**Background**

A supplier of parts to small-drone builders wants a frame for a long-range quadcopter flown by live video. Builders add their own motors, flight board, receiver and battery. The video camera, transmitter and antenna come fitted.

**Goals**

- 140 mm motor diagonal, for 3-inch (76.2 mm) propellers.
- At most 75 g with the video equipment fitted, before the builder's parts.
- At most 155 mm wide with propellers off, to fit the carrying case.
- Camera aim set by hand from level to 35° up, and held through 20 g shocks.
- Antenna within 20° of upright while the craft cruises 25 to 40° nose down.
- An arm can be changed from below with the boards left in place.
- A 50 N vertical knock on an arm's tip does not break it.

**Constraints**

- Each motor pulls 3 N. It has M2 threads on a 9 or 12 mm circle and is up to 20 mm across.
- The finished craft weighs up to 250 g, including a 100 g battery carried on top.
- Flight boards have M2 holes on a 20 mm square, or on a 25.5 to 26.5 mm square turned 45°.
- The camera is 14 mm wide and high, with an M2 thread in each side.
- The transmitter is 30 mm square and 13 mm high, with M2 holes on a 20 mm square. Its USB socket, on one side, stays reachable.
- The antenna has a 3.6 mm stem and a thin tail with a 2 mm plug.
- A small recording camera attaches at the front by a 4 mm tongue and an M3 bolt.
- It is flown outdoors and lands on grass and gravel.
- Volume is 500 a year.

The maker is a small routing and plastics shop. Its router stock holds no carbon- or glass-fibre epoxy sheet, and its filament printers run rigid plastics only.

## Design

**What flight and crashes ask**

Four motors at 3 N lift 12 N. On a 250 g craft that is 48 m/s², so the 100 g battery presses on its support with about 5 N. These loads are small. The 50 N knock on an arm tip sizes the arms.

Camera, transmitter, antenna and their fixings come to about 23 g. That leaves 52 g for the frame, which comes to about 50 g.

**Fitting the rotors round the transmitter**

A square layout, with arms at 45° to the centre line, is the obvious start. With the transmitter 40 mm behind the centre, the rear propeller discs then overlap its corners by about 3 mm in plan, at much the same height. Beyond 57° the front and rear discs touch each other.

I set the arms at 52°. The motors stand 110 mm apart across and 86 mm apart fore and aft. That leaves 10 mm between front and rear discs, and 2.9 mm in plan between a disc and the transmitter's USB socket.

Tips that reached the edge of the discs would guard the propellers, but would make the frame about 170 mm wide. I end them 13 mm beyond the motor axis, 3 mm past the rim of a 20 mm motor. The width is 137 mm.

**A floor in two steps**

Two full-length plates would be simple, but each would carry weight where it does nothing. Instead a lower plate runs forward under the arms to carry the camera, and a main plate runs aft over them to carry the boards. They overlap only at the arm clamp.

The step also gives height. The deck stands 18 mm above the main plate, on four standoffs. The tilting camera's body alone needs about 16 mm, which would leave no room there for a hood. Two 24 mm standoffs on the lower plate give the nose that room.

All plates are 2 mm thick. The battery sits between standoffs 46 mm apart and bends the deck by 5 × 24.5 × 21.7 / 46.2 = 58 N mm. Even if the openings take their full 10 mm band, 12.4 mm of width is left, and the stress is 58 / (12.4 × 2² / 6) = 7 MPa.

Cap heads on the deck would stand 2 mm proud. They could pierce a battery longer than the space between them, and set it on fire. The deck's six screws are therefore countersunk and sit flush, and the deck is 22.4 mm wide, which leaves at least 1 mm of sheet round each head's recess.

**Arms that come out singly**

A one-piece cross would save screws, but one broken arm would scrap it. Four separate arms are clamped between the plates by two M2 screws each, 12.6 mm apart. Their roots are mitred and butt with 0.05 mm of play, which keeps them from turning.

The screws enter from below and end in eight nuts pressed into the main plate, so nothing has to be held from above. At 0.3 N m a screw pulls about 0.3 / (0.2 × 0.002) = 750 N. The lower plate's clamp holes are therefore plain, and each head's 3.48 mm bearing face keeps its full 5.7 mm², at 130 MPa.

**Choosing the arm's sheet**

The arms are 4 mm thick. The weakest section is at the outer clamp screw. In a slim arm, 9.8 mm of width less a 2.2 mm hole would give 7.6 × 4² / 6 = 20 mm³ there, and the knock of 50 N × 63.3 mm would reach about 156 MPa.

Carbon-epoxy sheet would bear that, but the shop has none. Phenolic laminate routs cleanly and is light, but it breaks at 100 to 135 MPa. At 5 mm a slim arm would still reach 100 MPa, the bottom of that range. With slim 4 mm arms the total would be 70.6 g. Phenolic 6 mm thick would come down to 70 MPa, but adds 8 g and takes the total to 79 g. Aluminium at 4 mm adds 11.1 cm³ × 1.4 g/cm³ = 16 g and takes it to 87 g.

I keep 4 mm phenolic and make the arms 16 mm wide at the outer clamp screw. That adds 2.6 g, takes the total to 73 g and gives 13.8 × 4² / 6 = 37 mm³.

- Thrust: 3 N × 50.5 mm gives 4 MPa.
- Knock: 50 N × 63.3 mm gives 86 MPa, without the peak at the hole's edge.

Beyond the screw the arm tapers to 7.5 mm, no faster than the bending falls, so the stress stays at or below 86 MPa out to the motor. The same thickness suits carbon sheet, if the buyer supplies it. At about 1.55 g/cm³ against 1.4, the wide arms would gain 13.1 cm³ × 0.15 g/cm³ = 2 g in it and use up the mass in hand. Carbon arms should therefore be slim, at 70.6 + 11.1 × 0.15 = 72 g in total.

**Soft cheeks for the camera**

The nose takes the first hit, so it is TPU. Rigid printed plastic would not give in a crash, nor grip by stretching. Its sleeves have 3.4 mm bores on 3.5 mm standoffs, and it is shut in between the lower plate and the deck.

The camera sits between 1.7 mm cheeks, 14.3 mm apart. Each side screw passes through a 1.8 mm slit and sinks its head 0.2 mm into the cheek. With a modulus of 26 MPa that is 0.2 / 1.7 × 26 = 3 MPa, or 17 N on 5.6 mm². Four rubbing faces at a friction of 0.4 and a 1.5 mm radius hold about 40 N mm. A 3.5 g camera with its mass 3 mm off the pivot asks 2 N mm at 20 g.

Two lugs on the hood, 4.2 mm apart, take the recording camera's tongue.

**An antenna that stands up in cruise**

An upright antenna would lean forward 25 to 40° in cruise. I lean it 43° aft, so it stands 3 to 18° from upright.

Its mount is TPU as well. It grips the stem 0.2 mm tight and stretches over the two rear standoffs. These have a waist, and the shoulder below it stops the mount from sliding down.

**Routing and moulding at 500 a year**

Arms and plates are flat outlines with through holes, drilled and routed with no tooling of their own. One arm outline serves all four corners, two of them turned over.

The printers cannot run soft filament, so nose and mount are injection moulded. Two moulds are a lot of tooling for this volume, but TPU strips without draft and allows the tight bores. The nose needs two side slides, and one in front for the lens window. The mount needs one slide, and a loose pin for its leaning bore.

Screws, nuts, standoffs and the video equipment are bought.

**Building, wiring and repair**

1. Press the nuts into the main plate. Turn it over in a nest whose pins stand through the 20 mm board holes and the motor shaft holes.
2. Drop in the arms and the lower plate, and drive the eight screws.
3. Fit the standoffs, then the transmitter on its four long screws.
4. Put the camera into the nose from below and push the nose down the front standoffs.
5. Put the antenna into its mount, push that down the rear standoffs and plug in both leads.
6. Close with the deck.

The camera lead runs aft under the deck. Its spare length lies in the flight-board bay and must be laid aside when the board goes in.

To change an arm, remove its two screws, slacken the other six and draw it outwards. A board on the 20 mm pattern has one screw through each arm, which must come out too; the other three hold the board.

**Check against the brief**

- Motor diagonal and propellers: met, 140 mm, with 10 mm between front and rear discs.
- Mass: not yet shown. 73 g is an estimate, and 3% more passes 75 g. A set is to be weighed before release, and the plates' openings enlarged if it is over.
- Width: met, 137 mm against 155.
- Camera aim: met, 13° down to 40° up against level to 35° up, with the screws at their set place in the slits. Elsewhere in their 5.8 mm of travel it is to be tested.
- Holding at 20 g: 40 N mm against 2 by estimate; to be tested.
- Antenna: met, at most 18° from upright against 20°.
- Arm change: met, with the extra board screw noted above.
- 50 N knock: not shown. 86 MPa leaves out the peak at the screw hole, where a factor of 1.2 reaches 100. Arms must be tested with the knock before release, and widened there if they break.
- Thrust and battery: met, both at 7 MPa or less against 100.
- Motor patterns: both fit, but each motor is held by three of its four screws. One more hole on each circle must be added for the fourth.
- Flight boards, transmitter and antenna: met. Holes lie on 20 mm squares and slots on 25.5 to 26.5 mm ones, the transmitter on its spacers takes 15 of 18 mm in height, and the 2 mm plug passes a 2.8 mm bore. The USB socket faces the open left side.
- Landing on grass and gravel: to be tested. The screw heads under the lower plate touch first. Like the other blackened steel screws, they rust outdoors and need another finish before release.
- Recording camera: the tongue and bolt fit; its hold in a crash is to be tested.
- Volume: 500 a year is 10 sets a week, or 70 routed pieces and 20 mouldings. The router time is still to be worked out.

Two weak spots remain. Phenolic arms are about seven times softer than carbon, so shake in the picture has to be tested. In the main plate, only 0.9 mm is left between one opening and the rear board slot. The opening must end 1 mm sooner, which doubles that.

design.py (build123d, millimetres) builds the pieces and their assembly, and ends with product, the parts list, where each made piece names the folder of its shop programs. Its other words: bodies: what moves as one, the first standing still; joins: how the copies of a body hold; joints: a tree, each at 0 in the pose drawn; holds_by: the pair that keeps a setting, or hand, or load; stops: copies that meet at the end of a range; cables: drawn only; order: each copy with the way it comes from, and how far; show: about six seconds of the product at work; yearly: how many are made in a year; spec: the ratings, loads, sizes and flows of such a product; turn: leaves its place by turning; tools: tool points with their payload. Part 1 of 2:

FILE: design.py
"""3-inch FPV quadcopter frame, 140 mm, dressed with camera, video transmitter and antenna. x runs aft, -y is its left."""

import math

from build123d import *


# Levels. The frame stands on the heads of its lowest screws.
HEAD_D, HEAD_H, HEAD_KNURLS = 3.8, 2, 20  # ISO 4762 M2
PLATE_T, ARM_T = 2, 4
POST_SHORT = 18
LOWER_Z = HEAD_H
ARM_Z = LOWER_Z + PLATE_T
MAIN_Z = ARM_Z + ARM_T
FLOOR_Z = MAIN_Z + PLATE_T
DECK_Z = FLOOR_Z + POST_SHORT
POST_LONG = DECK_Z - ARM_Z

# Hole patterns
M2, M2_PITCH, M2_CLEAR = 2, 0.4, 2.2  # clearance to ISO 273, fine
HOLE_LEAD = 0.3  # countersink where a clamp screw enters an arm, or a standoff screw a plate
FRONT_POST, MIDDLE_POST, REAR_POST = (-24.5, 7.5), (21.7, 9), (59.7, 8)
INNER_SCREW, OUTER_SCREW = (5, 5), (11.9, 15.5)
STACK = 20  # 20 x 20 M2 pattern of flight boards and transmitters
WHOOP_SMALL, WHOOP_LARGE = 25.5, 26.5  # M2 patterns of all-in-one boards, turned 45 degrees
TX_X = 40
TX_SLOT_L, TX_SLOT_SHIFT = 5, -0.2

# Press nut: broaching nut M2 of the KF2 pattern, for sheet from 1.53 thick, hole 3.73 to 3.81, 4.2 from the edge
NUT_D, NUT_H = 5.5, 1.5
NUT_SHANK_L, NUT_HOLE = 1.5, 3.75
NUT_SHANK_D = NUT_HOLE + 0.05  # the shank's teeth stand out to 4.2 and cut their own grooves in the plate

# Screw lengths
ARM_SCREW_L = 9  # 2.5 in the press nut and 0.5 short of its top: a model makers' length between ISO 4762's 8 and 10
POST_SCREW_L = 6  # 4 in the standoff
CAMERA_SCREW_L = 4  # 2.5 in the camera's metal insert

# Arm, along its own x from the middle of the frame
WHEELBASE, ARM_ANGLE = 140, 52
MOTOR_R = WHEELBASE / 2
MOTOR_SMALL, MOTOR_LARGE = 9, 12  # M2 bolt circles of 11xx to 15xx motors
SHAFT_HOLE = 4.4
ROOT_HALF, CLAMP_HALF, SHANK_HALF = 4.9, 8, 3.75  # widest at the outer clamp screw, where a knock on the tip bends it most
MITRE_PLAY, MITRE_TIP = 0.05, 2  # the mitred roots butt within their screws' play, and keep each other from turning
# Outlines are corners (x, y, radius); a symmetric one is given by its +y half.
ARM_SIDE = [(12.5, ROOT_HALF, 4), (16.5, CLAMP_HALF, 4), (21.5, CLAMP_HALF, 6), (25.5, 6.4, 10), (48.5, SHANK_HALF, 100),
            (59.5, SHANK_HALF, 10), (65.8, 7.7, 3), (70, 5.8, 4), (74.2, 7.6, 4),
            (77.3, 6.7, 5), (81.3, 7.6, 3), (83.4, 4.6, 1), (76.3, 2, 2.7)]

# Lower plate
CHIN_X, CHIN_HALF = -53, 9.8
CHIN = [(CHIN_X, 3.9, 7.6), (-45.8, CHIN_HALF, 14)]
LOBE = [(8.2, 19.8, 1.2), (13.7, 19.8, 2)]
LOBE_CORNER = (17.4, 15.8, 2)
LOWER_FRONT = [(-27.6, CHIN_HALF, 6), (-24.8, 11, 5), (-21, 11.1, 2.5)]
LOWER_WAIST = (0, 9.8, 7.8)
LOWER_BACK = (8.7, 4.9, 6)
CHIN_WINDOW = [(-49.1, 2.7, 5), (-44.5, 6, 8), (-29.5, 6, 4.5), (-26.6, 2.6, 4)]
LEAD_WINDOW = [(-21.4, 2.3, 2.3), (-16.8, 2.3, 2.5), (-15.4, 6.1, 3), (-9.6, 6.1, 3)]

# Main plate
EAR_HALF, EAR_TIP = 2.5, 21
EAR_VALLEY = (4.6, 15.6, 1.5)
MAIN_NOTCH = [(-12.5, 9.5, 4), (-12.5, EAR_HALF, 4)]
MAIN_TAIL = [(19.5, 12.8, 9), (32.3, 12.8, 2.5), (34.6, 10, 3), (44.8, 10, 3), (47, 12.8, 2.5), (52.3, 12.8, 2), (53.8, 11.3, 2),
             (62.5, 10.5, 2.8), (62.5, 6.2, 2.3), (57.1, 3, 5)]
STRAP_WINDOW = (13, 5.8, 12.6, 2.6)  # x, length, width, corner radius
TAIL_WINDOW = (38, 28.6, 7.2, 3)

# Deck
SINK_D, SINK_HEAD_D, SINK_H = 4.4, 3.8, 1.2  # ISO 7046 M2: countersink, head and its height; flush under the battery
DECK_SIDE = [(-27.7, 11.2, 3.5), (17.5, 11.2, 10), (MIDDLE_POST[0], 12.6, 6), (25.9, 11.2, 10), (63.1, 11.2, 3.2),
             (63.1, 5.9, 2.1), (57, 3.3, 4.8)]
CHEVRON_X, CHEVRON_PITCH, CHEVRON_W, CHEVRON_HALF, CHEVRON_SWEEP = 27.6, 7.3, 3.3, 5.7, 2.7
SLASH_X, SLASH_PITCH, SLASH_W, SLASH_HALF, SLASH_LEAN = -18.9, 5.55, 3.4, 5, 6
VENT_R = 0.8
FORK_VENT = [(-2.45, -5, VENT_R), (-0.35, -5, VENT_R), (2.95, 0.5, 1.2), (12.6, 0.5, 0.9), (12.6, 2.3, 0.9), (4.3, 2.3, 0),
             (5.1, 3.2, 1.2), (10, 3.2, 0.9), (10, 5, 0.9), (3.55, 5, 5)]
HOOK_VENT = [(1.1, -5, VENT_R), (13.5, -5, 0.9), (13.5, -3.2, 0.9), (4.3, -3.2, 0), (4.9, -2.2, 0.6), (15.4, -2.2, 3.6),
             (15.4, 5, 3.4), (11.1, 5, 0.9), (11.1, 3.2, 0.9), (13.6, 3.2, 1.6), (13.6, -0.4, 1.8), (3.85, -0.4, 1.5)]
TIE_SLOT = (52.7, 5, 3.1, 2.2)  # x, y, length, width

# Standoffs: stock round M2 spacers of anodised aluminium
POST_D, POST_WAIST, POST_END, POST_TAPER, POST_CHAMFER = 3.5, 3, 5.2, 1.3, 0.2
POST_THREAD, POST_DRILL, TAP_DRILL = 4.8, 6, 1.6  # depths of thread and drilled hole

# Nose, from the middle between the front standoffs, on the lower plate
NOSE_H = POST_LONG
CAMERA_W = 14  # nano camera standard: 14 wide, an M2 thread in each side
CAMERA_PLAY = 0.3  # the camera goes in freely, and its screws draw the soft cheeks up to it
CHEEK_T, CHEEK_SQUEEZE = 1.7, 0.2  # each screw's head sinks so far into its cheek
CHEEK_Y = (CAMERA_W + CAMERA_PLAY) / 2
CHEEK_SIDE = [(4, 0, 0), (-19.2, 0, 0), (-19.2, 2.5, 0), (-17.7, 6.2, 1), (-21.6, 11.8, 0), (-13.5, 22.4, 16), (-4.5, 22.4, 0),
              (-2.5, NOSE_H, 0), (4, NOSE_H, 0)]
SLEEVE_D, SLEEVE_BLEND, SLEEVE_FOOT = 6.5, 2.5, 7.2
SLEEVE_BORE = POST_D - 0.1  # snug; the soft wall gives to the standoffs' pitch
SILL_H, SILL_R = 3.7, 1.2
COVE_OUT, COVE_RUN, COVE_FOOT, COVE_R = 0.6, 0.9, 0.4, 2
SILL_WINDOW = [(-21.6, CHEEK_Y, 7), (-25, 3.2, 5)]  # as wide as the cheeks and upright, for the mould's core
TOE_WEB = [(-29.4, 2, 0), (-22.4, 2, 0), (-24.4, 4.6, 1.5), (-22.6, 9, 0), (-23.8, 9.2, 0)]
TOE_HALF, TOE_INSET = 6.2, 0.4
ARCH_X, ARCH_R, ARCH_T, ARCH_HALF, ARCH_EDGE = -4.5, 20, 3.2, 10.2, 1.5
ARCH_SLOPE, ARCH_RUN = 52, 17.2
ARCH_TOE = [(0, 4.3, 8.5), (7.5, ARCH_HALF, 14)]
GUARD_AT, GUARD_TILT, GUARD_CROWN, GUARD_DEPTH = (-25, 15.6), 25, 90, 13
GUARD_L, GUARD_W, GUARD_WALL, GUARD_EDGE, GUARD_BLEND = 21.6, 13.2, 2, 1.2, 2.5
LUG_AT, LUG_R, LUG_RAKE, LUG_FOOT, LUG_EDGE, LUG_BLEND = (-9.2, 30.2), 5, 17, 17, 0.9, 1.2
LUG_GAP, LUG_T, LUG_HOLE, LUG_RIM, LUG_RECESS = 4.2, 5, 3.2, 1.3, 2.8
RAMP_TOP, RAMP_FOOT, RAMP_FALL = 28.2, 24.3, 12
PIVOT = (-12.7, 12)
SLOT_FORWARD, SLOT_BACK = 4, 1.8
SLOT_W = 1.8  # the slit stretches round its M2 screw, and grips it
ROOM_BACK = -4.6
ROOM_ROOF = [(ROOM_BACK, 19.6, 0), (-17.2, 19.6, 3), (-21, 14.5, 0), (-21, 9.5, 0), (-26, 9.5, 0)]

# Antenna mount, from the middle between the rear standoffs, at its underside
GRIP = 0.2  # the soft bores are so much smaller than the standoffs and the antenna's stem
MOUNT_MOUTH = 0.3  # lead-in of the sleeves
MOUNT_H = POST_SHORT - POST_END - POST_TAPER + MOUNT_MOUTH  # from the deck down to the shoulder under the standoffs' waist
MOUNT_HALF, MOUNT_SHOULDER, MOUNT_EDGE = 9.2, 3, 2.5
MOUNT_SLEEVE, SLEEVE_COVE, MOUNT_BLEND = 6.2, 1.5, 1
MOUNT_FRONT, MOUNT_HEEL, MOUNT_BACK, MOUNT_BROW = -2, 5.2, 12.1, 9.7
TUBE_TOP, TUBE_RISE, TUBE_D, TUBE_L = (11.6, 20.6), 47, 7, 15.8
STEM_D = 3.6
TAIL_BORE = 2.8  # passes the antenna's tail and plug, and leaves a shoulder for its stem
POCKET_H, TAIL_BOSS = 8.7, 5.8  # the block is cored out from below, round a boss for the tail
POCKET_STEPS = [(0, 9, 1), (4, 14, 2)]  # front wall, width and corner radius: between the sleeves and behind them
LEAD_IN = 0.4

# Camera, from its pivot, looking along -x
CAMERA_TILT, TILT_DOWN, TILT_UP = 22, -13, 40  # above level; lowest, its back meets the roof; highest, its lens meets the guard
CAMERA_FRONT, CAMERA_BACK, CAMERA_CORNER, CAMERA_THREAD = 2, 5, 2, 3
LENS_REACH, LENS_D, LENS_L, LENS_NECK, GLASS_D, GLASS_SEAT = 11.2, 12.6, 3.6, 9, 10.4, 1.4

# Antenna, from the tube's mouth along its axis
STEM_OUT = 16.6
COAX_D = 2.2  # semi-rigid line inside the sleeve
STEM_IN = 13  # length of stem gripped in the tube
COLLAR_D, COLLAR_L, CAP_D, CAP_L, CAP_WALL, CAP_DISH = 5.7, 4.2, 16.2, 11.4, 0.8, 0.6

# Video transmitter, from its middle, on its spacers
SPACER_D, SPACER_H, STACK_SCREW_L, STACK_NUT_AF, STACK_NUT_H = 4.5, 2, 18, 4, 2
TX_Z = FLOOR_Z + SPACER_H
TX_SIDE, TX_EAR, TX_BOSS, TX_SCREW = 27, 4.2, 4.8, 1.6
TX_LOWER, TX_FRAME, TX_UPPER, TX_COVER, TX_TOP = 1.5, 2.6, 7.7, 8.6, 10.7  # levels: where each layer starts
TX_EAR_T, TX_LID, TX_FRONT, TX_CLAMP = 0.9, 2.7, -14.5, (10, 4.9)
STRIP_L, STRIP_W, STRIP_H, STRIP_Y, SHIELD_T = 14.6, 4.6, 1.4, 10.6, 0.3  # board connectors, and the shield that lies on them
CHIP, CHIP_XS = (0.5, 1, 0.5), (8, 8.9, 9.8)  # small parts along the radio board's edge
BUTTON, BUTTON_X = (2, 1.6, 1), 4  # link button under the video board's edge
UFL_X, UFL_D, UFL_H = 11.7, 2, 1.6  # U.FL socket with the antenna's plug on it
LEAD_PLUG = (0.8, 7, 2)  # keyed plug of the camera's lead
USB_X, USB_Y, USB_W, USB_H, USB_L = -2.3, -14.2, 8.94, 3.16, 7.3  # USB-C receptacle, mouth 8.34 x 2.56


def mirrored(half):
    """The whole of an outline that is symmetric about x."""
    return [*half, *((x, -y, r) for x, y, r in reversed(half) if y)]


def forward(corners):
    """The same corners, mirrored to the front."""
    return [(-x, y, r) for x, y, r in reversed(corners)]


def pair(x, y):
    return [(x, -y), (x, y)]


def four(x, y):
    return pair(-x, y) + pair(x, y)


def outline(corners, plane=Plane.XY):
    """A closed sketch through corners (x, y, radius), each rounded to its radius."""
    points, bends = [Vector(x, y) for x, y, _ in corners], []
    for k, (point, (_, _, radius)) in enumerate(zip(points, corners)):
        back, ahead = (points[k - 1] - point).normalized(), (points[(k + 1) % len(points)] - point).normalized()
        half = math.radians(back.get_angle(ahead)) / 2
        reach, rise = radius / math.tan(half), radius / math.sin(half) - radius
        bends.append((point + back * reach, point + (back + ahead).normalized() * rise, point + ahead * reach))
    with BuildSketch(plane) as sketch:
        with BuildLine():
            for before, bend in zip(bends[-1:] + bends, bends):
                if (bend[0] - before[2]).length > 1e-6:
                    Line(before[2], bend[0])
                if (bend[2] - bend[0]).length > 1e-6:
                    ThreePointArc(*bend)
        make_face()
    return sketch.sketch


def on_arm(x, y):
    """A place of the frame's rear right quarter, seen from its arm."""
    place = Vector(x, y).rotate(Axis.Z, -ARM_ANGLE)
    return place.X, place.Y


def bolt(circle, angle):
    return MOTOR_R + circle / 2 * math.cos(math.radians(angle)), circle / 2 * math.sin(math.radians(angle))


STACK_HOLES = four(STACK / 2, STACK / 2)
CLAMP_HOLES = four(*INNER_SCREW) + four(*OUTER_SCREW)
ARM_CLAMP_HOLES = [on_arm(*INNER_SCREW), on_arm(*OUTER_SCREW)]
ARM_STACK_HOLE = on_arm(STACK / 2, STACK / 2)
MOTOR_HOLES = [bolt(MOTOR_LARGE, 135), *(bolt(MOTOR_SMALL, a) for a in (-135, -45, 45))]
TWIN_HOLES = [bolt(MOTOR_LARGE, a) for a in (45, -45)]  # these run into their neighbours on the small circle
LONG_POSTS, SHORT_POSTS = pair(*FRONT_POST), pair(*MIDDLE_POST) + pair(*REAR_POST)
DECK_HOLES = LONG_POSTS + SHORT_POSTS
TX_HOLES = [(TX_X + x, y) for x, y in STACK_HOLES]
UP, DOWN, RIGHT = (0, 0, 1), (0, 0, -1), (0, 1, 0)
OVER = (180, 0, 0)  # turned over
SCREW_HOLE = {"radius": M2_CLEAR / 2, "counter_sink_radius": M2_CLEAR / 2 + HOLE_LEAD, "counter_sink_angle": 90}
BASE, HANGING = (Align.CENTER, Align.CENTER, Align.MIN), (Align.CENTER, Align.CENTER, Align.MAX)


def from_above(points, z):
    return [Location((x, y, z)) for x, y in points]


def from_below(points):
    return [Location((x, y, 0), OVER) for x, y in points]


def make_arm():
    """One arm serves all four corners: two of them are turned over."""
    sin, cos = math.sin(math.radians(ARM_ANGLE)), math.cos(math.radians(ARM_ANGLE))
    gap = MITRE_PLAY / 2
    root = [(*on_arm((ROOT_HALF + gap * cos) / sin, gap), 0.5), (*on_arm(MITRE_TIP, gap), 0.5),
            (*on_arm(gap, MITRE_TIP), 0.5), (*on_arm(gap, (ROOT_HALF + gap * sin) / cos), 0.5)]
    with BuildPart() as arm:
        extrude(outline(root + mirrored(ARM_SIDE)), ARM_T, dir=UP)
        with Locations(*from_above(ARM_CLAMP_HOLES, ARM_T), *from_below(ARM_CLAMP_HOLES)):
            CounterSinkHole(**SCREW_HOLE)
        with Locations((MOTOR_R, 0)):
            Hole(SHAFT_HOLE / 2)
        for holes in ([ARM_STACK_HOLE], MOTOR_HOLES, TWIN_HOLES):
            with Locations(*holes):
                Hole(M2_CLEAR / 2)
    return arm.part


def make_lower_plate():
    lobe = [*LOBE, LOBE_CORNER]
    with BuildPart() as plate:
        extrude(outline(mirrored([*CHIN, *LOWER_FRONT, *forward(lobe), LOWER_WAIST, *lobe, LOWER_BACK])), PLATE_T, dir=UP)
        for window in (CHIN_WINDOW, LEAD_WINDOW):
            extrude(outline(mirrored(window)), PLATE_T, dir=UP, mode=Mode.SUBTRACT)
        # the clamp holes are plain, so that the arm screws' heads bear on their whole ring
        with Locations(*STACK_HOLES, *CLAMP_HOLES):
            Hole(M2_CLEAR / 2)
        with Locations(*from_below(LONG_POSTS)):
            CounterSinkHole(**SCREW_HOLE)
    return plate.part


def make_main_plate():
    side = [(EAR_HALF, EAR_TIP, EAR_HALF), (EAR_HALF, EAR_VALLEY[1], 1.3), EAR_VALLEY, *LOBE]
    front = [(-EAR_TIP, EAR_HALF, EAR_HALF), *reversed(MAIN_NOTCH), *forward([*side, LOBE_CORNER])]
    whoop_small, whoop_large = WHOOP_SMALL / math.sqrt(2), WHOOP_LARGE / math.sqrt(2)
    with BuildPart() as plate:
        extrude(outline(mirrored([*front, *side, *MAIN_TAIL])), PLATE_T, dir=UP)
        with BuildSketch():
            for x, length, width, radius in (STRAP_WINDOW, TAIL_WINDOW):
                with Locations((x, 0)):
                    RectangleRounded(length, width, radius)
            with PolarLocations((whoop_small + whoop_large) / 2, 4):
                SlotCenterToCenter(whoop_large - whoop_small + 0.3, M2_CLEAR)
            with Locations(*((x + TX_SLOT_SHIFT, y) for x, y in TX_HOLES)):
                SlotOverall(TX_SLOT_L, M2_CLEAR)
        extrude(amount=PLATE_T, mode=Mode.SUBTRACT)
        with Locations(*CLAMP_HOLES):
            Hole(NUT_HOLE / 2)
        with Locations(*STACK_HOLES):
            Hole(M2_CLEAR / 2)
        with Locations(*from_below(SHORT_POSTS)):
            CounterSinkHole(**SCREW_HOLE)
    return plate.part


def make_deck():
    with BuildPart() as deck:
        extrude(outline(mirrored(DECK_SIDE)), PLATE_T, dir=UP)
        vents = [FORK_VENT, HOOK_VENT]
        for k in range(3):
            x = CHEVRON_X + k * CHEVRON_PITCH
            vents.append(mirrored([(x + CHEVRON_SWEEP, 0, 0.5), (x, CHEVRON_HALF, VENT_R), (x + CHEVRON_W, CHEVRON_HALF, VENT_R),
                                   (x + CHEVRON_W + CHEVRON_SWEEP, 0, VENT_R)]))
            x = SLASH_X + k * SLASH_PITCH
            vents.append([(x, -SLASH_HALF, VENT_R), (x + SLASH_W, -SLASH_HALF, VENT_R),
                          (x + SLASH_W + SLASH_LEAN, SLASH_HALF, VENT_R), (x + SLASH_LEAN, SLASH_HALF, VENT_R)])
        for vent in vents:
            extrude(outline(vent), PLATE_T, dir=UP, mode=Mode.SUBTRACT)
        with BuildSketch():
            with Locations(*pair(*TIE_SLOT[:2])):
                SlotOverall(*TIE_SLOT[2:])
        extrude(amount=PLATE_T, mode=Mode.SUBTRACT)
        with Locations(*from_above(DECK_HOLES, PLATE_T)):
            CounterSinkHole(M2_CLEAR / 2, SINK_D / 2, counter_sink_angle=90)
    return deck.part


def polar(origin, radius, angle):
    return origin[0] + radius * math.cos(math.radians(angle)), origin[1] + radius * math.sin(math.radians(angle))


def side_plane(y):
    """Sketch x is the frame's x, sketch y its z; the normal points to -y."""
    return Plane.XZ.offset(-y)


ARCH_AT = (ARCH_X, NOSE_H - ARCH_R)
ARCH_TURN = 90 + ARCH_SLOPE
GUARD = Plane((GUARD_AT[0], 0, GUARD_AT[1]), x_dir=(0, -1, 0), z_dir=Vector(-1, 0, 0).rotate(Axis.Y, GUARD_TILT))


def arch_line(radius, run):
    """Points of a line along the arch: over the standoffs, crown, shoulder, end of the bend and foot."""
    knee = polar(ARCH_AT, radius, ARCH_TURN)
    return (-1.5, ARCH_AT[1] + radius), polar(ARCH_AT, radius, 90), polar(ARCH_AT, radius, 110), knee, polar(knee, run, ARCH_TURN + 90)


def under_arch(radius, half):
    """All that lies under a line along the arch, down to the plate."""
    back, crown, shoulder, knee, foot = arch_line(radius, ARCH_RUN)
    with BuildPart() as room:
        with BuildSketch(Plane.XZ):
            with BuildLine():
                ThreePointArc(crown, shoulder, knee)
                Polyline(knee, foot, (foot[0], -SILL_H), (SLEEVE_D, -SILL_H), (SLEEVE_D, back[1]), crown)
            make_face()
        extrude(amount=half, both=True)
    return room.part


def nose_arch():
    """The rounded hoop that runs from the standoffs' tops down to the chin."""
    top, under = arch_line(ARCH_R, ARCH_RUN), arch_line(ARCH_R - ARCH_T, ARCH_RUN)
    slope = Plane((top[4][0], 0, top[4][1]), x_dir=Vector(1, 0, 0).rotate(Axis.Y, -ARCH_SLOPE),
                  z_dir=Vector(0, 0, 1).rotate(Axis.Y, -ARCH_SLOPE))
    with BuildPart() as arch:
        with BuildSketch(Plane.XZ):
            with BuildLine():
                ThreePointArc(*top[1:4])
                Line(top[3], under[3])
                ThreePointArc(*under[1:4])
                Polyline(top[1], top[0], under[0], under[1])
            make_face()
        extrude(amount=ARCH_HALF, both=True)
        extrude(outline(mirrored([*ARCH_TOE, (ARCH_RUN, ARCH_HALF, 0)]), slope), ARCH_T, dir=-slope.z_dir)
        rim = [e for e in arch.edges() if abs(e.center().Y) > 1 and e.center().X < top[0][0] - 0.1
               and abs(e.tangent_at(0.5).dot(slope.z_dir)) < 0.9]
        fillet(rim, ARCH_EDGE)
    return arch.part


def nose_guard():
    """The oval lens guard, still solid: its face is crowned from top to bottom."""
    with BuildPart() as guard:
        with BuildSketch(GUARD.offset(1)):
            SlotOverall(GUARD_L + 2 * GUARD_WALL, GUARD_W + 2 * GUARD_WALL, rotation=90)
        extrude(amount=-GUARD_DEPTH)
        with Locations(GUARD.offset(-GUARD_CROWN)):
            Cylinder(GUARD_CROWN, 2 * GUARD_W, rotation=(0, 90, 0), mode=Mode.INTERSECT)
        face = guard.faces().sort_by(Axis(GUARD.origin, GUARD.z_dir))[-1]
        fillet(face.edges(), GUARD_EDGE)
    return guard.part


def lug_outline(inset, y):
    """Side view of a lug: upright behind, raked in front."""
    radius, (x, z) = LUG_R - inset, LUG_AT
    brow = polar(LUG_AT, radius, 180 - LUG_RAKE)
    toe = brow[0] - (brow[1] - LUG_FOOT) * math.tan(math.radians(LUG_RAKE))
    with BuildSketch(side_plane(y)) as sketch:
        with BuildLine():
            ThreePointArc((x + radius, z), (x, z + radius), brow)
            Polyline(brow, (toe, LUG_FOOT), (x + radius, LUG_FOOT), (x + radius, z))
        make_face()
    return sketch.sketch


def nose_hood():
    """Arch, lens guard and the clevis for a recording camera, blended into one."""
    below = under_arch(ARCH_R - ARCH_T / 2, ARCH_HALF)
    floor = LUG_GAP / 2 + LUG_T - LUG_RECESS
    with BuildPart() as lugs:
        extrude(lug_outline(0, LUG_GAP / 2), LUG_T, dir=RIGHT)
        fillet([e for e in lugs.edges() if e.center().Z > LUG_FOOT + 1 and abs(e.tangent_at(0.5).Y) < 0.1], LUG_EDGE)
        mirror(about=Plane.XZ)
    with BuildPart() as hood:
        add(nose_arch())
        for boss, blend in ((nose_guard(), GUARD_BLEND), (lugs.part, LUG_BLEND)):
            add(boss - below)
            fillet(hood.edges(Select.NEW), blend)
        # a recess outside each lug takes the bolt's head or nut
        with BuildPart(mode=Mode.SUBTRACT) as recess:
            extrude(lug_outline(LUG_RIM, floor), ARCH_HALF, dir=RIGHT)
            fillet(recess.faces().sort_by(Axis.Y)[0].edges(), LUG_BLEND)
            ramp = [(floor - 0.1, 2 * NOSE_H, 0), (floor - 0.1, RAMP_TOP, 3), (ARCH_HALF + 1, RAMP_FOOT, 0), (ARCH_HALF + 1, 2 * NOSE_H, 0)]
            extrude(outline(ramp, Plane.YZ), NOSE_H, dir=Vector(-1, 0, 0).rotate(Axis.Y, -RAMP_FALL), mode=Mode.INTERSECT)
            mirror(about=Plane.XZ)
    return hood.part


def cove(plane, foot):
    """Section of a blend on the cheek; the plane's x is the frame's y, its y runs over the cheek from the bead that it blends."""
    face = CHEEK_Y + CHEEK_T - 0.02
    with BuildSketch(plane) as section:
        with BuildLine():
            RadiusArc((face + COVE_OUT, -foot), (face, COVE_RUN), COVE_R)
            Polyline((face, COVE_RUN), (face - COVE_OUT, COVE_RUN), (face - COVE_OUT, -foot), (face + COVE_OUT, -foot))
        make_face()
    return section.sketch


def cheek_coves():
    """The cheek is a sunk panel, blended into the sill below and the arch above."""
    back, crown, shoulder, knee, foot = arch_line(ARCH_R - ARCH_T, ARCH_RUN / 2)
    with BuildPart() as coves:
        with BuildLine(Plane.XZ) as path:
            Line(back, crown)
            ThreePointArc(crown, shoulder, knee)
            Line(knee, foot)
        sweep(cove(Plane((back[0], 0, back[1]), x_dir=RIGHT, z_dir=(-1, 0, 0)), COVE_FOOT), path.line)
        extrude(cove(Plane.YZ.offset(back[0]).shift_origin((back[0], 0, SILL_H)), COVE_FOOT), NOSE_H, dir=(-1, 0, 0))
    return coves.part


def sill_window(back, wider=0):
    """Plan of the opening under the camera, from the chin to x = back."""
    return outline(mirrored([(back, CHEEK_Y + wider, 0), *((x - wider, y + wider, r) for x, y, r in SILL_WINDOW)]))


def camera_room():
    """The camera's way in from below, with a lead-in at the sill."""
    with BuildPart() as room:
        extrude(sill_window(ROOM_BACK), NOSE_H, dir=UP)
        side = [(ROOM_BACK, 0, 0), *ROOM_ROOF, (ROOM_ROOF[-1][0], 0, 0)]
        extrude(outline(side, Plane.XZ), ARCH_HALF, both=True, mode=Mode.INTERSECT)
        extrude(sill_window(ROOM_BACK, LEAD_IN), 2 * LEAD_IN, dir=UP, taper=45)
    return room.part


def lens_window():
    with BuildPart() as window:
        with BuildSketch(GUARD.offset(2)):
            SlotOverall(GUARD_L, GUARD_W, rotation=90)
        extrude(amount=-GUARD_DEPTH - 3)
    return window.part


def make_nose():
    post_y, outer = FRONT_POST[1], CHEEK_Y + CHEEK_T
    chin = [(x - FRONT_POST[0], y, r) for x, y, r in CHIN]
    with BuildPart() as nose:
        add(nose_hood())
        # cheeks with a vent at the foot, blended into the sleeves on the front standoffs
        with BuildPart():
            with BuildSketch() as plan:
                with Locations((0, post_y)):
                    Circle(SLEEVE_D / 2)
                with Locations((0, CHEEK_Y)):
                    Rectangle(-CHIN_X + FRONT_POST[0], CHEEK_T, align=(Align.MAX, Align.MIN))
                fillet([v for v in plan.vertices() if -SLEEVE_D < v.X < -1 and v.Y > post_y + 1], SLEEVE_BLEND)
                fillet([v for v in plan.vertices() if -SLEEVE_D < v.X < -1 and v.Y < post_y], 1)
            extrude(amount=NOSE_H)
            add(cheek_coves())
            extrude(outline(CHEEK_SIDE, Plane.XZ), 2 * outer, dir=RIGHT, mode=Mode.INTERSECT)
            with Locations((0, post_y)):
                Cone(SLEEVE_FOOT / 2, SLEEVE_D / 2 - 0.2, SILL_H + 1, align=BASE)
            mirror(about=Plane.XZ)
        # sill on the chin
        with BuildPart() as sill:
            extrude(outline(mirrored([*chin, (0, CHIN_HALF, 0)])), SILL_H, dir=UP)
            fillet([e for e in sill.edges().group_by(Axis.Z)[-1] if e.center().X < -1], SILL_R)
            extrude(sill_window(0), SILL_H, dir=UP, mode=Mode.SUBTRACT)
        # web that closes the crevice between the sill and the arch's toe
        with BuildPart():
            inset = [(x + TOE_INSET, y - TOE_INSET / 2, r - TOE_INSET) for x, y, r in chin]
            extrude(outline(mirrored([*inset, (0, inset[-1][1], 0)])), NOSE_H, dir=UP)
            extrude(outline(TOE_WEB, Plane.XZ), TOE_HALF, both=True, mode=Mode.INTERSECT)
        # room for the camera, lens window, pivot slits, clevis hole and standoff bores
        add(camera_room(), mode=Mode.SUBTRACT)
        add(lens_window(), mode=Mode.SUBTRACT)
        with BuildSketch(Plane.XZ):
            with Locations((PIVOT[0] + (SLOT_BACK - SLOT_FORWARD) / 2, PIVOT[1])):
                SlotOverall(SLOT_FORWARD + SLOT_BACK + M2, SLOT_W)
            with Locations(LUG_AT):
                Circle(LUG_HOLE / 2)
        extrude(amount=ARCH_HALF, both=True, mode=Mode.SUBTRACT)
        with Locations(*pair(0, post_y)):
            Hole(SLEEVE_BORE / 2)
            Cone(SLEEVE_BORE / 2 + LEAD_IN, SLEEVE_BORE / 2, LEAD_IN, align=BASE, mode=Mode.SUBTRACT)
    return nose.part


TUBE = Plane((TUBE_TOP[0], 0, TUBE_TOP[1]), x_dir=RIGHT, z_dir=Vector(1, 0, 0).rotate(Axis.Y, -TUBE_RISE))


def mount_bore():
    """A sleeve's bore follows its standoff, and fills the waist"""
    end, waist = (POST_D - GRIP) / 2, (POST_WAIST - GRIP) / 2
    neck = MOUNT_H - POST_END
    with BuildPart() as bore:
        with BuildSketch(Plane.XZ):
            Polygon((0, 0), (waist + MOUNT_MOUTH, 0), (waist, MOUNT_MOUTH), (waist, neck - POST_TAPER), (end, neck), (end, MOUNT_H),
                    (0, MOUNT_H), align=None)
        revolve(axis=Axis.Z)
    return bore.part


def tube_bore():
    """The antenna's bore along z from the tube's mouth: lead-in, grip, shoulder and the way for the tail."""
    grip, tail, through = (STEM_D - GRIP) / 2, TAIL_BORE / 2, -2 * STEM_IN
    with BuildPart() as bore:
        with BuildSketch(Plane.YZ):
            Polygon((0, 0), (0, through), (tail, through), (tail, -STEM_IN), (grip, grip - tail - STEM_IN), (grip, -LEAD_IN),
                    (grip + LEAD_IN, 0), align=None)
        revolve(axis=Axis.Z)
    return bore.part


def make_antenna_mount():
    fore, sleeves = -MOUNT_SLEEVE, pair(0, REAR_POST[1])
    side = [(fore, 0, 0), (MOUNT_HEEL, 0, MOUNT_BLEND), (MOUNT_BACK, MOUNT_BROW, 2 * MOUNT_BLEND), (MOUNT_BACK, MOUNT_H, 0),
            (fore, MOUNT_H, 0)]
    half = [(MOUNT_HALF, 0, 0), (MOUNT_HALF, MOUNT_H - MOUNT_SHOULDER, MOUNT_EDGE), (MOUNT_HALF - MOUNT_SHOULDER, MOUNT_H, MOUNT_EDGE)]
    with BuildPart() as mount:
        # block with sloping shoulders, blended into the two sleeves
        extrude(outline(half + forward(half), Plane.YZ), 2 * MOUNT_H, both=True)
        with Locations(*sleeves):
            Cylinder(MOUNT_SLEEVE / 2, MOUNT_H + MOUNT_SHOULDER, align=BASE, rotation=(0, 0, 180))
        fillet([e for e in mount.edges(Select.NEW) if e.center().Z > 0.1], SLEEVE_COVE)
        extrude(outline(side, Plane.XZ), 2 * MOUNT_HALF, both=True, mode=Mode.INTERSECT)
        # its front is set back between the sleeves
        with BuildSketch() as front:
            Rectangle(2 * MOUNT_SLEEVE, 4 * MOUNT_HALF, align=(Align.MAX, Align.CENTER))
            Rectangle(-2 * MOUNT_FRONT, 2 * REAR_POST[1], mode=Mode.SUBTRACT)
            with Locations(*sleeves):
                Circle(MOUNT_SLEEVE / 2, mode=Mode.SUBTRACT)
            fillet([v for v in front.vertices() if abs(v.X - MOUNT_FRONT) < 0.01], SLEEVE_COVE)
        extrude(amount=MOUNT_H, mode=Mode.SUBTRACT)
        # leaning tube, bores and pocket
        with Locations(TUBE):
            Cylinder(TUBE_D / 2, TUBE_L, align=HANGING, rotation=(0, 0, -90))
        fillet(mount.edges(Select.NEW), MOUNT_BLEND)
        fillet(mount.faces().sort_by(Axis(TUBE.origin, TUBE.z_dir))[-1].edges(), LEAD_IN)
        with Locations(*sleeves):
            add(mount_bore(), mode=Mode.SUBTRACT)
        with Locations(TUBE):
            add(tube_bore(), mode=Mode.SUBTRACT)
        with BuildPart(mode=Mode.SUBTRACT):
            for x, width, radius in POCKET_STEPS:
                with BuildSketch(Plane.YZ.offset(x)):
                    RectangleRounded(width, 2 * POCKET_H, radius)
                extrude(amount=MOUNT_BACK + 1 - x)
            with Locations(TUBE):
                Cylinder(TAIL_BOSS / 2, 2 * STEM_IN, align=HANGING, mode=Mode.SUBTRACT)
    return mount.part


# Bought parts


def standoff(length, waist=()):
    """Round, and tapped at both ends; waist: radius and height of the corners that lead into it."""
    point = TAP_DRILL / 2 / math.tan(math.radians(59))
    half = [(0, POST_DRILL + point), (TAP_DRILL / 2, POST_DRILL), (TAP_DRILL / 2, POST_THREAD), (M2 / 2, POST_THREAD), (M2 / 2, 0),
            (POST_D / 2 - POST_CHAMFER, 0), (POST_D / 2, POST_CHAMFER), *waist]
    with BuildPart() as post:
        with BuildSketch(Plane.XZ):
            Polygon(*half, *((r, length - z) for r, z in reversed(half)), align=None)
        revolve(axis=Axis.Z)
    return post.part


def make_short_standoff():
    return standoff(POST_SHORT, [(POST_D / 2, POST_END), (POST_WAIST / 2, POST_END + POST_TAPER)])


def make_long_standoff():
    """Plain, so that it bears in the nose's sleeve from end to end"""
    return standoff(POST_LONG)


def cap_screw(length):
    """ISO 4762 M2, with a straight knurl on its head."""
    with BuildPart() as screw:
        Cylinder(HEAD_D / 2, HEAD_H, align=BASE)
        fillet(screw.edges().sort_by(Axis.Z)[-1], 0.2)
        Cylinder(M2 / 2, length, align=HANGING)
        chamfer(screw.edges().sort_by(Axis.Z)[0], 0.24)
        with BuildSketch(Plane.XY.offset(HEAD_H)):
            RegularPolygon(0.75, 6, major_radius=False)
        extrude(amount=-1.1, mode=Mode.SUBTRACT)
        with BuildSketch(Plane.XY.offset(0.3)):
            with PolarLocations(HEAD_D / 2, HEAD_KNURLS, start_angle=180 / HEAD_KNURLS):
                Rectangle(0.14, 0.14, rotation=45)
        extrude(amount=HEAD_H, mode=Mode.SUBTRACT)
    return screw.part


def make_arm_screw():
    return cap_screw(ARM_SCREW_L)


def make_standoff_screw():
    return cap_screw(POST_SCREW_L)


def make_deck_screw():
    """ISO 7046 M2, with the top of its head at z = 0"""
    head, tip = SINK_HEAD_D / 2, M2 / 2 - 0.24
    with BuildPart() as screw:
        with BuildSketch(Plane.XZ):
            Polygon((0, 0), (0, -POST_SCREW_L), (tip, -POST_SCREW_L), (M2 / 2, 0.24 - POST_SCREW_L), (M2 / 2, -SINK_H),
                    (head, head - SINK_D / 2), (head, 0), align=None)
        revolve(axis=Axis.Z)
        with BuildSketch():
            Rectangle(1.9, 0.5)
            Rectangle(0.5, 1.9)
        extrude(amount=-0.7, mode=Mode.SUBTRACT)
    return screw.part


def make_stack_screw():
    """Button head M2, its head under the tail"""
    with BuildPart() as screw:
        Cylinder(1.75, 1.1, align=BASE)
        fillet(screw.edges().sort_by(Axis.Z)[-1], 0.85)
        Cylinder(M2 / 2, STACK_SCREW_L, align=HANGING)
        chamfer(screw.edges().sort_by(Axis.Z)[0], 0.24)
        with BuildSketch(Plane.XY.offset(1.1)):
            RegularPolygon(0.65, 6, major_radius=False)
        extrude(amount=-0.8, mode=Mode.SUBTRACT)
    return screw.part


def make_camera_screw():
    """ISO 7045 M2."""
    with BuildPart() as screw:
        Cylinder(2, 1.6, align=BASE)
        fillet(screw.edges().sort_by(Axis.Z)[-1], 0.9)
        Cylinder(M2 / 2, CAMERA_SCREW_L, align=HANGING)
        with BuildSketch(Plane.XY.offset(1.6)):
            Rectangle(2.1, 0.5)
            Rectangle(0.5, 2.1)
        extrude(amount=-0.9, mode=Mode.SUBTRACT)
    return screw.part


def make_stack_nut():
    with BuildPart() as nut:
        with BuildSketch():
            RegularPolygon(STACK_NUT_AF / 2, 6, major_radius=False)
            Circle(M2 / 2, mode=Mode.SUBTRACT)
        extrude(amount=STACK_NUT_H)
    return nut.part


def make_spacer():
    with BuildPart() as spacer:
        Cylinder(SPACER_D / 2, SPACER_H, align=BASE)
        chamfer(spacer.edges().filter_by(GeomType.CIRCLE), 0.2)
        Hole(1.1)
    return spacer.part


def make_press_nut():
    """Broaching nut for laminates: flange on z = 0, knurled shank below."""
    with BuildPart() as nut:
        Cylinder(NUT_D / 2, NUT_H, align=BASE)
        chamfer(nut.edges().sort_by(Axis.Z)[-1], 0.15)
        Cylinder(NUT_SHANK_D / 2, NUT_SHANK_L, align=HANGING)
        chamfer(nut.edges().sort_by(Axis.Z)[0], 0.2)
        with Locations((0, 0, NUT_H), Location((0, 0, -NUT_SHANK_L), OVER)):
            CounterSinkHole(M2 / 2, 1.25, counter_sink_angle=90)
    return nut.part


def make_camera():
    with BuildPart() as camera:
        with BuildSketch(Plane.YZ.offset(-CAMERA_FRONT)):
            RectangleRounded(CAMERA_W, CAMERA_W, CAMERA_CORNER)
        extrude(amount=CAMERA_FRONT + CAMERA_BACK)
        chamfer(camera.faces().sort_by(Axis.X)[-1].edges(), 0.8)
        with Locations(Plane.YZ.offset(-LENS_REACH)):
            Cylinder(LENS_NECK / 2, LENS_REACH, align=BASE)
            Cylinder(LENS_D / 2, LENS_L, align=BASE)
            Cylinder(GLASS_D / 2, GLASS_SEAT, align=BASE, mode=Mode.SUBTRACT)
        chamfer(camera.faces().sort_by(Axis.X)[0].outer_wire().edges(), 0.2)
        with Locations(Plane.XZ.offset(CAMERA_W / 2), Plane.ZX.offset(CAMERA_W / 2)):
            Hole(M2 / 2, CAMERA_THREAD)
    return camera.part


def make_lens():
    """The front glass, along z from its seat, with the ring of the aperture."""
    with BuildPart() as lens:
        with BuildSketch(Plane.XZ):
            with BuildLine():
                Polyline((0, GLASS_SEAT), (0, 0), (GLASS_D / 2, 0), (GLASS_D / 2, 0.4))
                RadiusArc((GLASS_D / 2, 0.4), (2.7, 1.3), -12)
                Polyline((2.7, 1.3), (2.5, 1), (1.7, 1))
                RadiusArc((1.7, 1), (0, GLASS_SEAT), -4)
            make_face()
        revolve(axis=Axis.Z)
    return lens.part


CAP_Z = STEM_OUT + COLLAR_L


def make_antenna_stem():
    """Semi-rigid coaxial line with the radiating element on its end."""
    with BuildPart() as stem:
        with Locations((0, 0, -STEM_IN)):
            Cylinder(COAX_D / 2, STEM_IN + CAP_Z + 2, align=BASE)
        with Locations((0, 0, CAP_Z + 2)):
            Cylinder(CAP_D / 2 - 1.6, CAP_L - 3.6, align=BASE)
    return stem.part


def make_antenna_sleeve():
    with BuildPart() as sleeve:
        with Locations((0, 0, -STEM_IN)):
            Cylinder(STEM_D / 2, STEM_IN + CAP_Z + CAP_WALL, align=BASE)
        chamfer(sleeve.edges().sort_by(Axis.Z)[0], LEAD_IN)
        Hole(COAX_D / 2)
    return sleeve.part


def make_antenna_cap():
    stem, collar, cap, top = STEM_D / 2, COLLAR_D / 2, CAP_D / 2, CAP_Z + CAP_L
    neck = [(collar, CAP_Z - 1.2, 0.2), (collar - 0.4, CAP_Z - 1, 0), (collar - 0.4, CAP_Z, 0.3)]
    wall = [(stem, STEM_OUT, 0), (collar, STEM_OUT, 0.3), *neck, (cap, CAP_Z + CAP_DISH, 1.6), (cap, CAP_Z + 2.6, 0),
            (cap - 0.2, CAP_Z + 2.8, 0), (cap, CAP_Z + 3, 0), (cap - 0.2, top, 1.4), (0, top, 0), (0, top - CAP_WALL, 0),
            (cap - 0.2 - CAP_WALL, top - CAP_WALL, 0.6), (cap - CAP_WALL, CAP_Z + CAP_DISH + CAP_WALL, 0.8), (stem, CAP_Z + CAP_WALL, 0)]
    with BuildPart() as cover:
        revolve(outline(wall, Plane.XZ), Axis.Z)
    return cover.part


TX_CORNERS = four(WHOOP_SMALL / 2, WHOOP_SMALL / 2)


def tx_layer(z, body):
    """Plan of one layer of the transmitter: its body, four corner ears and the eight holes."""
    with BuildSketch(Plane.XY.offset(z)) as layer:
        Rectangle(*body)
        with Locations(*TX_CORNERS):
            Circle(TX_EAR / 2)
        with Locations(*STACK_HOLES):
            Circle(TX_BOSS / 2)
            Circle(1.1, mode=Mode.SUBTRACT)
        with Locations(*TX_CORNERS):
            Circle(TX_SCREW / 2, mode=Mode.SUBTRACT)
    return layer.sketch


def tx_bosses(z):
    with BuildSketch(Plane.XY.offset(z)) as bosses:
        with Locations(*STACK_HOLES):
            Circle(TX_BOSS / 2 - 0.2)
            Circle(1.1, mode=Mode.SUBTRACT)
    return bosses.sketch


def make_transmitter_base():
    with BuildPart() as base:
        extrude(tx_layer(TX_LOWER - TX_EAR_T, (TX_SIDE - 2, STACK - 4)), TX_EAR_T)
        extrude(tx_bosses(0), TX_LOWER)
        with BuildSketch(Plane.XY.offset(-1)):
            RectangleRounded(STACK - 5, TX_SIDE - 0.6, 1.2)
        extrude(amount=TX_LOWER + 1)
    return base.part


def make_radio_board():
    with BuildPart() as board:
        extrude(tx_layer(TX_LOWER, (TX_SIDE, TX_SIDE)), TX_FRAME - TX_LOWER)
        with Locations(*((x, CHIP[1] / 2 + 0.1 - TX_SIDE / 2, TX_FRAME) for x in CHIP_XS)):
            Box(*CHIP, align=BASE)
    return board.part


def make_video_board():
    with BuildPart() as board:
        extrude(tx_layer(TX_UPPER, (TX_SIDE, TX_SIDE)), TX_COVER - TX_UPPER)
        with Locations((5, -12.4), (5, -10.3), (6.4, -11), (6.4, -9.8)):
            Hole(0.3)
        with Locations((BUTTON_X, BUTTON[1] / 2 - TX_SIDE / 2, TX_UPPER)):
            Box(*BUTTON, align=HANGING)
            with Locations((0, -BUTTON[1] / 2, -BUTTON[2] / 2)):
                Box(0.9, 0.8, 0.6)
    return board.part


def make_transmitter_frame():
    """Heat spreader between the boards, with its corner posts and the wall that clamps the camera lead."""
    with BuildPart() as frame:
        extrude(tx_layer(TX_FRAME, (TX_SIDE - 3, STACK - 4)), TX_UPPER - TX_FRAME)
        with Locations((0, 0, TX_FRAME + STRIP_H)):
            Box(STRIP_L, 2 * STRIP_Y + STRIP_W, SHIELD_T, align=BASE)
        with BuildSketch(Plane.XY.offset(TX_FRAME + STRIP_H + SHIELD_T)):
            RectangleRounded(STACK - 8, TX_SIDE - 3, 1)
        extrude(amount=1.3)
        with BuildSketch(Plane.YZ.offset(TX_FRONT)):
            with Locations((0, TX_CLAMP[1])):
                SlotCenterToCenter(2 * TX_CLAMP[0], 4)
        extrude(amount=2.8)
        with Locations(*TX_CORNERS):
            Hole(TX_SCREW / 2)
        with Locations(Plane.YZ.offset(TX_FRONT)), Locations(*((y, TX_CLAMP[1]) for y in (-TX_CLAMP[0], TX_CLAMP[0]))):
            Cylinder(TX_SCREW / 2, 2.8, align=BASE, mode=Mode.SUBTRACT)
    return frame.part


def make_board_connector():
    """Board-to-board strip with its row of contacts."""
    with BuildPart() as strip:
        Box(STRIP_L, STRIP_W, STRIP_H, align=BASE)
        with Locations((0, -STRIP_W / 2, 0)), GridLocations(0.6, 0, 21, 1):
            Box(0.25, 0.6, 1.1, align=BASE, mode=Mode.SUBTRACT)
    return strip.part


def make_transmitter_cover():
    with BuildPart() as cover:
        extrude(tx_layer(TX_COVER, (TX_SIDE - 1, STACK - 2)), TX_EAR_T)
        extrude(tx_bosses(TX_COVER), TX_TOP - TX_COVER)
        with BuildSketch(Plane.XY.offset(TX_COVER)):
            RectangleRounded(STACK - 5.4, STACK - 1, 1)
            RectangleRounded(TX_SIDE - 3, STACK - 6, 1)
        extrude(amount=TX_LID)
        chamfer(cover.faces().sort_by(Axis.Z)[-1].edges(), 0.4)
        with BuildSketch(Plane.XY.offset(TX_COVER + TX_LID)):
            RectangleRounded(STACK - 8, STACK - 3.6, 0.8)
        extrude(amount=-0.4, mode=Mode.SUBTRACT)
        with Locations((USB_X, USB_Y, TX_COVER)):
            Box(USB_W + 0.6, 2 * USB_L + 0.6, USB_H, align=BASE, mode=Mode.SUBTRACT)
        with Locations((UFL_X + 1, 0, TX_COVER)):
            Box(3 * UFL_D, 2 * UFL_D, USB_H, align=BASE, mode=Mode.SUBTRACT)
    return cover.part


def make_antenna_plug():
    with BuildPart() as plug:
        Cylinder(UFL_D / 2, UFL_H, align=BASE)
        with Locations(Plane.YZ), Locations((0, UFL_H / 2)):
            Cylinder(0.7, TX_SIDE / 2 - UFL_X, align=BASE)
    return plug.part


def make_lead_plug():
    with BuildPart() as plug:
        Box(*LEAD_PLUG, align=(Align.MAX, Align.CENTER, Align.CENTER))
        chamfer(plug.edges().filter_by(Axis.X).group_by(Axis.Z)[0], 0.5)
    return plug.part


def make_usb_shell():
    with BuildPart() as shell:
        with BuildSketch(Plane.XZ):
            RectangleRounded(USB_W, USB_H, 1.4)
        extrude(amount=-USB_L)
        with BuildSketch(Plane.XZ):
            RectangleRounded(USB_W - 0.6, USB_H - 0.6, 1.1)
        extrude(amount=-6.2, mode=Mode.SUBTRACT)
        with Locations((0, 6.6, USB_H / 2)), GridLocations(1, 0, 6, 1):
            Hole(0.25, 0.2)
        with Locations((0, 4.8, USB_H / 2)), GridLocations(3.6, 0, 2, 1):
            Hole(0.45, 0.15)
        # solder legs
        with Locations((0, 2.6, -USB_H / 2)), GridLocations(USB_W, 0, 2, 1):
            Box(0.4, 1.2, USB_H / 2, align=BASE)
    return shell.part

def make_usb_tongue():
    with BuildPart() as tongue:
        with Locations((0, 6.2, 0)):
            Box(6.7, 5, 0.7, align=(Align.CENTER, Align.MAX, Align.CENTER))
            Box(6.7, 0.8, 2.2, align=(Align.CENTER, Align.MAX, Align.CENTER))
    return tongue.part


def make_transmitter_screw():
    with BuildPart() as screw:
        Cylinder(1.7, 1.1, align=BASE)
        fillet(screw.edges().sort_by(Axis.Z)[-1], 0.4)
        Cylinder(TX_SCREW / 2, 2.8, align=HANGING)
        with BuildSketch(Plane.XY.offset(1.1)):
            RegularPolygon(0.65, 6, major_radius=False)
        extrude(amount=-0.7, mode=Mode.SUBTRACT)
    return screw.part


NOSE_AT = Location((FRONT_POST[0], 0, ARM_Z))
MOUNT_AT = Location((REAR_POST[0], 0, DECK_Z - MOUNT_H))
CAMERA_PIVOT = (FRONT_POST[0] + PIVOT[0], 0, ARM_Z + PIVOT[1])
CAMERA_AT = Location(CAMERA_PIVOT, (0, CAMERA_TILT, 0))
CAMERA_SCREW_Y = CAMERA_W / 2 + CHEEK_T - CHEEK_SQUEEZE
ANTENNA_AT = MOUNT_AT * TUBE.location
TX_AT = Location((TX_X, 0, TX_Z))
USB_AT = TX_AT * Location((USB_X, USB_Y, TX_COVER + USB_H / 2))

if __name__ == "__main__":
    arm, press_nut, short_post, long_post = make_arm(), make_press_nut(), make_short_standoff(), make_long_standoff()
    arm_screw, post_screw, stack_screw, camera_screw = make_arm_screw(), make_standoff_screw(), make_stack_screw(), make_camera_screw()
    deck_screw = make_deck_screw()
    stack_nut, spacer, tx_screw, connector = make_stack_nut(), make_spacer(), make_transmitter_screw(), make_board_connector()
    assembly = Compound(children=[
        Location((0, 0, LOWER_Z)) * make_lower_plate(),  # Lower plate-1
        *[Location((0, 0, ARM_Z), (0, 0, a)) * arm for a in (ARM_ANGLE, 180 + ARM_ANGLE)],  # Arm
        *[Location((0, 0, MAIN_Z), (180, 0, a)) * arm for a in (ARM_ANGLE, 180 + ARM_ANGLE)],  # Arm
        Location((0, 0, MAIN_Z)) * make_main_plate(),  # Main plate-1
        Location((0, 0, DECK_Z)) * make_deck(),  # Deck-1
        *[Location((x, y, FLOOR_Z)) * press_nut for x, y in CLAMP_HOLES],  # Press nut
        *[Location((x, y, LOWER_Z), OVER) * arm_screw for x, y in CLAMP_HOLES],  # Arm screw
        *[Location((x, y, FLOOR_Z)) * short_post for x, y in SHORT_POSTS],  # Short standoff
        *[Location((x, y, ARM_Z)) * long_post for x, y in LONG_POSTS],  # Long standoff
        *[Location((x, y, LOWER_Z), OVER) * post_screw for x, y in LONG_POSTS],  # Standoff screw
        *[Location((x, y, MAIN_Z), OVER) * post_screw for x, y in SHORT_POSTS],  # Standoff screw
        *[Location((x, y, DECK_Z + PLATE_T)) * deck_screw for x, y in DECK_HOLES],  # Deck screw
        NOSE_AT * make_nose(),  # Nose-1
        MOUNT_AT * make_antenna_mount(),  # Antenna mount-1
        CAMERA_AT * make_camera(),  # Camera-1
        CAMERA_AT * Location((GLASS_SEAT - LENS_REACH, 0, 0), (0, -90, 0)) * make_lens(),  # Lens-1
        *[CAMERA_AT * Location((0, s * CAMERA_SCREW_Y, 0), (-90 * s, 0, 0)) * camera_screw for s in (-1, 1)],  # Camera screw
        ANTENNA_AT * make_antenna_stem(),  # Antenna stem-1
        ANTENNA_AT * make_antenna_sleeve(),  # Antenna sleeve-1
        ANTENNA_AT * make_antenna_cap(),  # Antenna cap-1
        *[Location((x, y, MAIN_Z), OVER) * stack_screw for x, y in TX_HOLES],  # Stack screw
        *[Location((x, y, FLOOR_Z)) * spacer for x, y in TX_HOLES],  # Spacer
        *[Location((x, y, TX_Z + TX_TOP)) * stack_nut for x, y in TX_HOLES],  # Stack nut
        TX_AT * make_transmitter_base(),  # Transmitter base-1
        TX_AT * make_radio_board(),  # Radio board-1
        TX_AT * make_transmitter_frame(),  # Transmitter frame-1
        TX_AT * make_video_board(),  # Video board-1
        TX_AT * make_transmitter_cover(),  # Transmitter cover-1
        *[TX_AT * Location((0, 0, TX_FRAME), (0, 0, a)) * Location((0, -STRIP_Y, 0)) * connector for a in (0, 180)],  # Board connector
        TX_AT * Location((UFL_X, 0, TX_COVER)) * make_antenna_plug(),  # Antenna plug-1
        TX_AT * Location((TX_FRONT, 0, TX_CLAMP[1])) * make_lead_plug(),  # Lead plug-1
        USB_AT * make_usb_shell(),  # USB shell-1
        USB_AT * make_usb_tongue(),  # USB tongue-1
        *[TX_AT * Location((x, y, TX_COVER + TX_EAR_T)) * tx_screw for x, y in TX_CORNERS],  # Transmitter screw
        *[TX_AT * Location((x, y, TX_LOWER - TX_EAR_T), OVER) * tx_screw for x, y in TX_CORNERS],  # Transmitter screw
        *[TX_AT * Location((x, y, TX_CLAMP[1]), (0, -90, 0)) * tx_screw for x, y in pair(TX_FRONT, TX_CLAMP[0])],  # Transmitter screw
    ])


def copies(name, first, last):
    return [f"{name}-{k}" for k in range(first, last + 1)]


def m2_thread(start, end):
    return {"male": False, "d": M2, "pitch": M2_PITCH, "from": start, "to": end}


def stock_standoff(kind, length, grams):
    return {"bought": f"{kind} round standoff M2 x {length}, {POST_D} across, red anodised", "material": "aluminium 7075-T6",
            "finish": "#c3161c anodised", "grams": grams,
            "threads": [m2_thread([0, 0, 0], [0, 0, POST_THREAD]), m2_thread([0, 0, length], [0, 0, length - POST_THREAD])]}


def part_of_unit(unit, material, finish, grams):
    return {"bought": unit, "material": material, "finish": finish, "grams": grams}


CARBON = {"material": "phenolic laminate", "finish": "#55535b plastic"}
# Nose and antenna mount are the bumpers: TPU of 95 Shore A and 26 MPa, which grips by stretching and strips from a mould without draft.
SOFT = {"material": "TPU", "finish": "#f5262e plastic"}  # moulded, as the shop's printers take no soft filament
CAMERA = "nano FPV camera 14 x 14, digital, with coaxial lead"
ANTENNA = "5.8 GHz circularly polarised antenna with U.FL tail"
TRANSMITTER = "digital video transmitter 20 x 20, 7.4 to 26 V, 8 W"
# The two plugs belong to the antenna's tail and the camera's lead, and are listed with their sockets
TRANSMITTER_PARTS = ["Transmitter base-1", "Radio board-1", "Transmitter frame-1", "Video board-1", "Transmitter cover-1",
                     *copies("Board connector", 1, 2), "Antenna plug-1", "Lead plug-1", "USB shell-1", "USB tongue-1",
                     *copies("Transmitter screw", 1, 10)]
CAMERA_AFT = Vector(1, 0, 0).rotate(Axis.Y, CAMERA_TILT)
THRUST = 3  # newtons of one 1404 motor with a 3-inch propeller
BATTERY_AT, BATTERY_LOAD = [0, 0, DECK_Z + PLATE_T], 5  # newtons of a 100 g battery at full throttle, over the middle of the thrust
MOTOR_SEATS = [[*polar((0, 0), MOTOR_R, a), MAIN_Z] for a in (ARM_ANGLE, 180 + ARM_ANGLE, -ARM_ANGLE, 180 - ARM_ANGLE)]

product = {
    "name": "3-inch long-range FPV quadcopter frame, 140 mm",
    "yearly": 500,
    "pieces": {
        "Arm": {"folder": "arm", **CARBON},
        "Lower plate": {"folder": "lower_plate", **CARBON},
        "Main plate": {"folder": "main_plate", **CARBON},
        "Deck": {"folder": "deck", **CARBON},
        "Short standoff": stock_standoff("waisted", POST_SHORT, 0.33),
        "Long standoff": stock_standoff("plain", POST_LONG, 0.55),
        "Nose": {"folder": "nose", **SOFT},
        "Antenna mount": {"folder": "antenna_mount", **SOFT},
        "Press nut": {"bought": "knurled broaching nut M2 for laminates", "material": "stainless steel 303", "finish": "stainless steel",
                      "grams": 0.3, "threads": [m2_thread([0, 0, NUT_H], [0, 0, -NUT_SHANK_L])]},
        # Arm screws are tightened to 0.3 N m and standoff and deck screws to 0.2 N m, all with medium thread locker.
        "Arm screw": {"bought": f"ISO4762 M2x{ARM_SCREW_L}", "finish": "blackened steel"},
        "Standoff screw": {"bought": f"ISO4762 M2x{POST_SCREW_L}", "finish": "blackened steel"},
        "Deck screw": {"bought": f"countersunk cross-recess screw M2 x {POST_SCREW_L}", "material": "stainless steel 304",
                       "finish": "stainless steel", "grams": 0.15,
                       "threads": [{**m2_thread([0, 0, -SINK_H], [0, 0, -POST_SCREW_L]), "male": True}]},
        "Stack screw": {"bought": "button head socket screw M2 x 18", "material": "stainless steel 304", "finish": "stainless steel",
                        "grams": 0.45, "threads": [{**m2_thread([0, 0, 0], [0, 0, -STACK_SCREW_L]), "male": True}]},
        "Camera screw": {"bought": f"ISO7045 M2x{CAMERA_SCREW_L}", "finish": "blackened steel"},
        "Stack nut": {"bought": "hexagon nut M2, black nylon", "material": "PA6", "finish": "black plastic", "grams": 0.03,
                      "threads": [m2_thread([0, 0, 0], [0, 0, STACK_NUT_H])]},
        "Spacer": {"bought": "round nylon spacer 4.5 x 2.2 x 2", "material": "PA6", "finish": "black plastic", "grams": 0.03},
        # The camera's two threads are metal inserts in its plastic case
        "Camera": {**part_of_unit(CAMERA, "ABS", "#26262c plastic", 3.2),
                   "threads": [m2_thread([0, s * CAMERA_W / 2, 0], [0, s * (CAMERA_W / 2 - CAMERA_THREAD), 0]) for s in (-1, 1)]},
        "Lens": part_of_unit(CAMERA, "glass", "#1c1430 plastic", 0.3),
        "Antenna stem": part_of_unit(ANTENNA, "copper", "#3a3a42 paint", 1.4),
        "Antenna sleeve": part_of_unit(ANTENNA, "TPE", "#3a3a42 plastic", 0.3),
        "Antenna cap": part_of_unit(ANTENNA, "PC", "smoky clear", 0.9),
        "Transmitter base": part_of_unit(TRANSMITTER, "aluminium 6061-T6", "aluminium", 1.5),
        "Radio board": part_of_unit(TRANSMITTER, "FR4", "#8fae94 plastic", 2.5),
        "Transmitter frame": part_of_unit(TRANSMITTER, "aluminium 6061-T6", "aluminium", 4),
        "Video board": part_of_unit(TRANSMITTER, "FR4", "#3d4250 plastic", 2.2),
        "Transmitter cover": part_of_unit(TRANSMITTER, "aluminium 6061-T6", "aluminium", 1.8),
        "Board connector": part_of_unit(TRANSMITTER, "PBT-GF30", "#2a2c36 plastic", 0.2),
        "Antenna plug": part_of_unit(TRANSMITTER, "brass C260", "brass", 0.05),
        "Lead plug": part_of_unit(TRANSMITTER, "PBT-GF30", "black plastic", 0.05),
        "USB shell": part_of_unit(TRANSMITTER, "stainless steel 304", "stainless steel", 0.5),
        "USB tongue": part_of_unit(TRANSMITTER, "PBT-GF30", "black plastic", 0.1),
        "Transmitter screw": part_of_unit(TRANSMITTER, "stainless steel 304", "stainless steel", 0.1),
    },
    "bodies": {"frame": [], "camera": ["Camera-1", "Lens-1", *copies("Camera screw", 1, 2)]},
    "joins": [*([nut, "Main plate-1", "press"] for nut in copies("Press nut", 1, 8)),
              *(["Nose-1", post, "press"] for post in copies("Long standoff", 1, 2)),
              # Each stretched sleeve holds about 45 N by friction, and is caught between the waist's shoulder and the deck.
              *(["Antenna mount-1", post, "press"] for post in copies("Short standoff", 3, 4)),
              ["Antenna sleeve-1", "Antenna mount-1", "press"]],
    # The side screws ride in the cheeks' slits, and are slackened to set the camera. Run in until their heads sink into the soft
    # cheeks, they press with 17 N each (3 MPa) and hold 40 N mm; at 20 g the camera asks 2. Each range holds with the other at 0.
    "joints": [{"name": "camera", "type": "turn-slide", "on": "frame", "moves": "camera", "at": CAMERA_PIVOT, "axis": [1, 0, 0],
                "about": RIGHT, "range": {"slide": [-SLOT_FORWARD, SLOT_BACK], "turn": [TILT_DOWN - CAMERA_TILT, TILT_UP - CAMERA_TILT]},
                "holds_by": ["Camera screw-1", "Nose-1"]}],
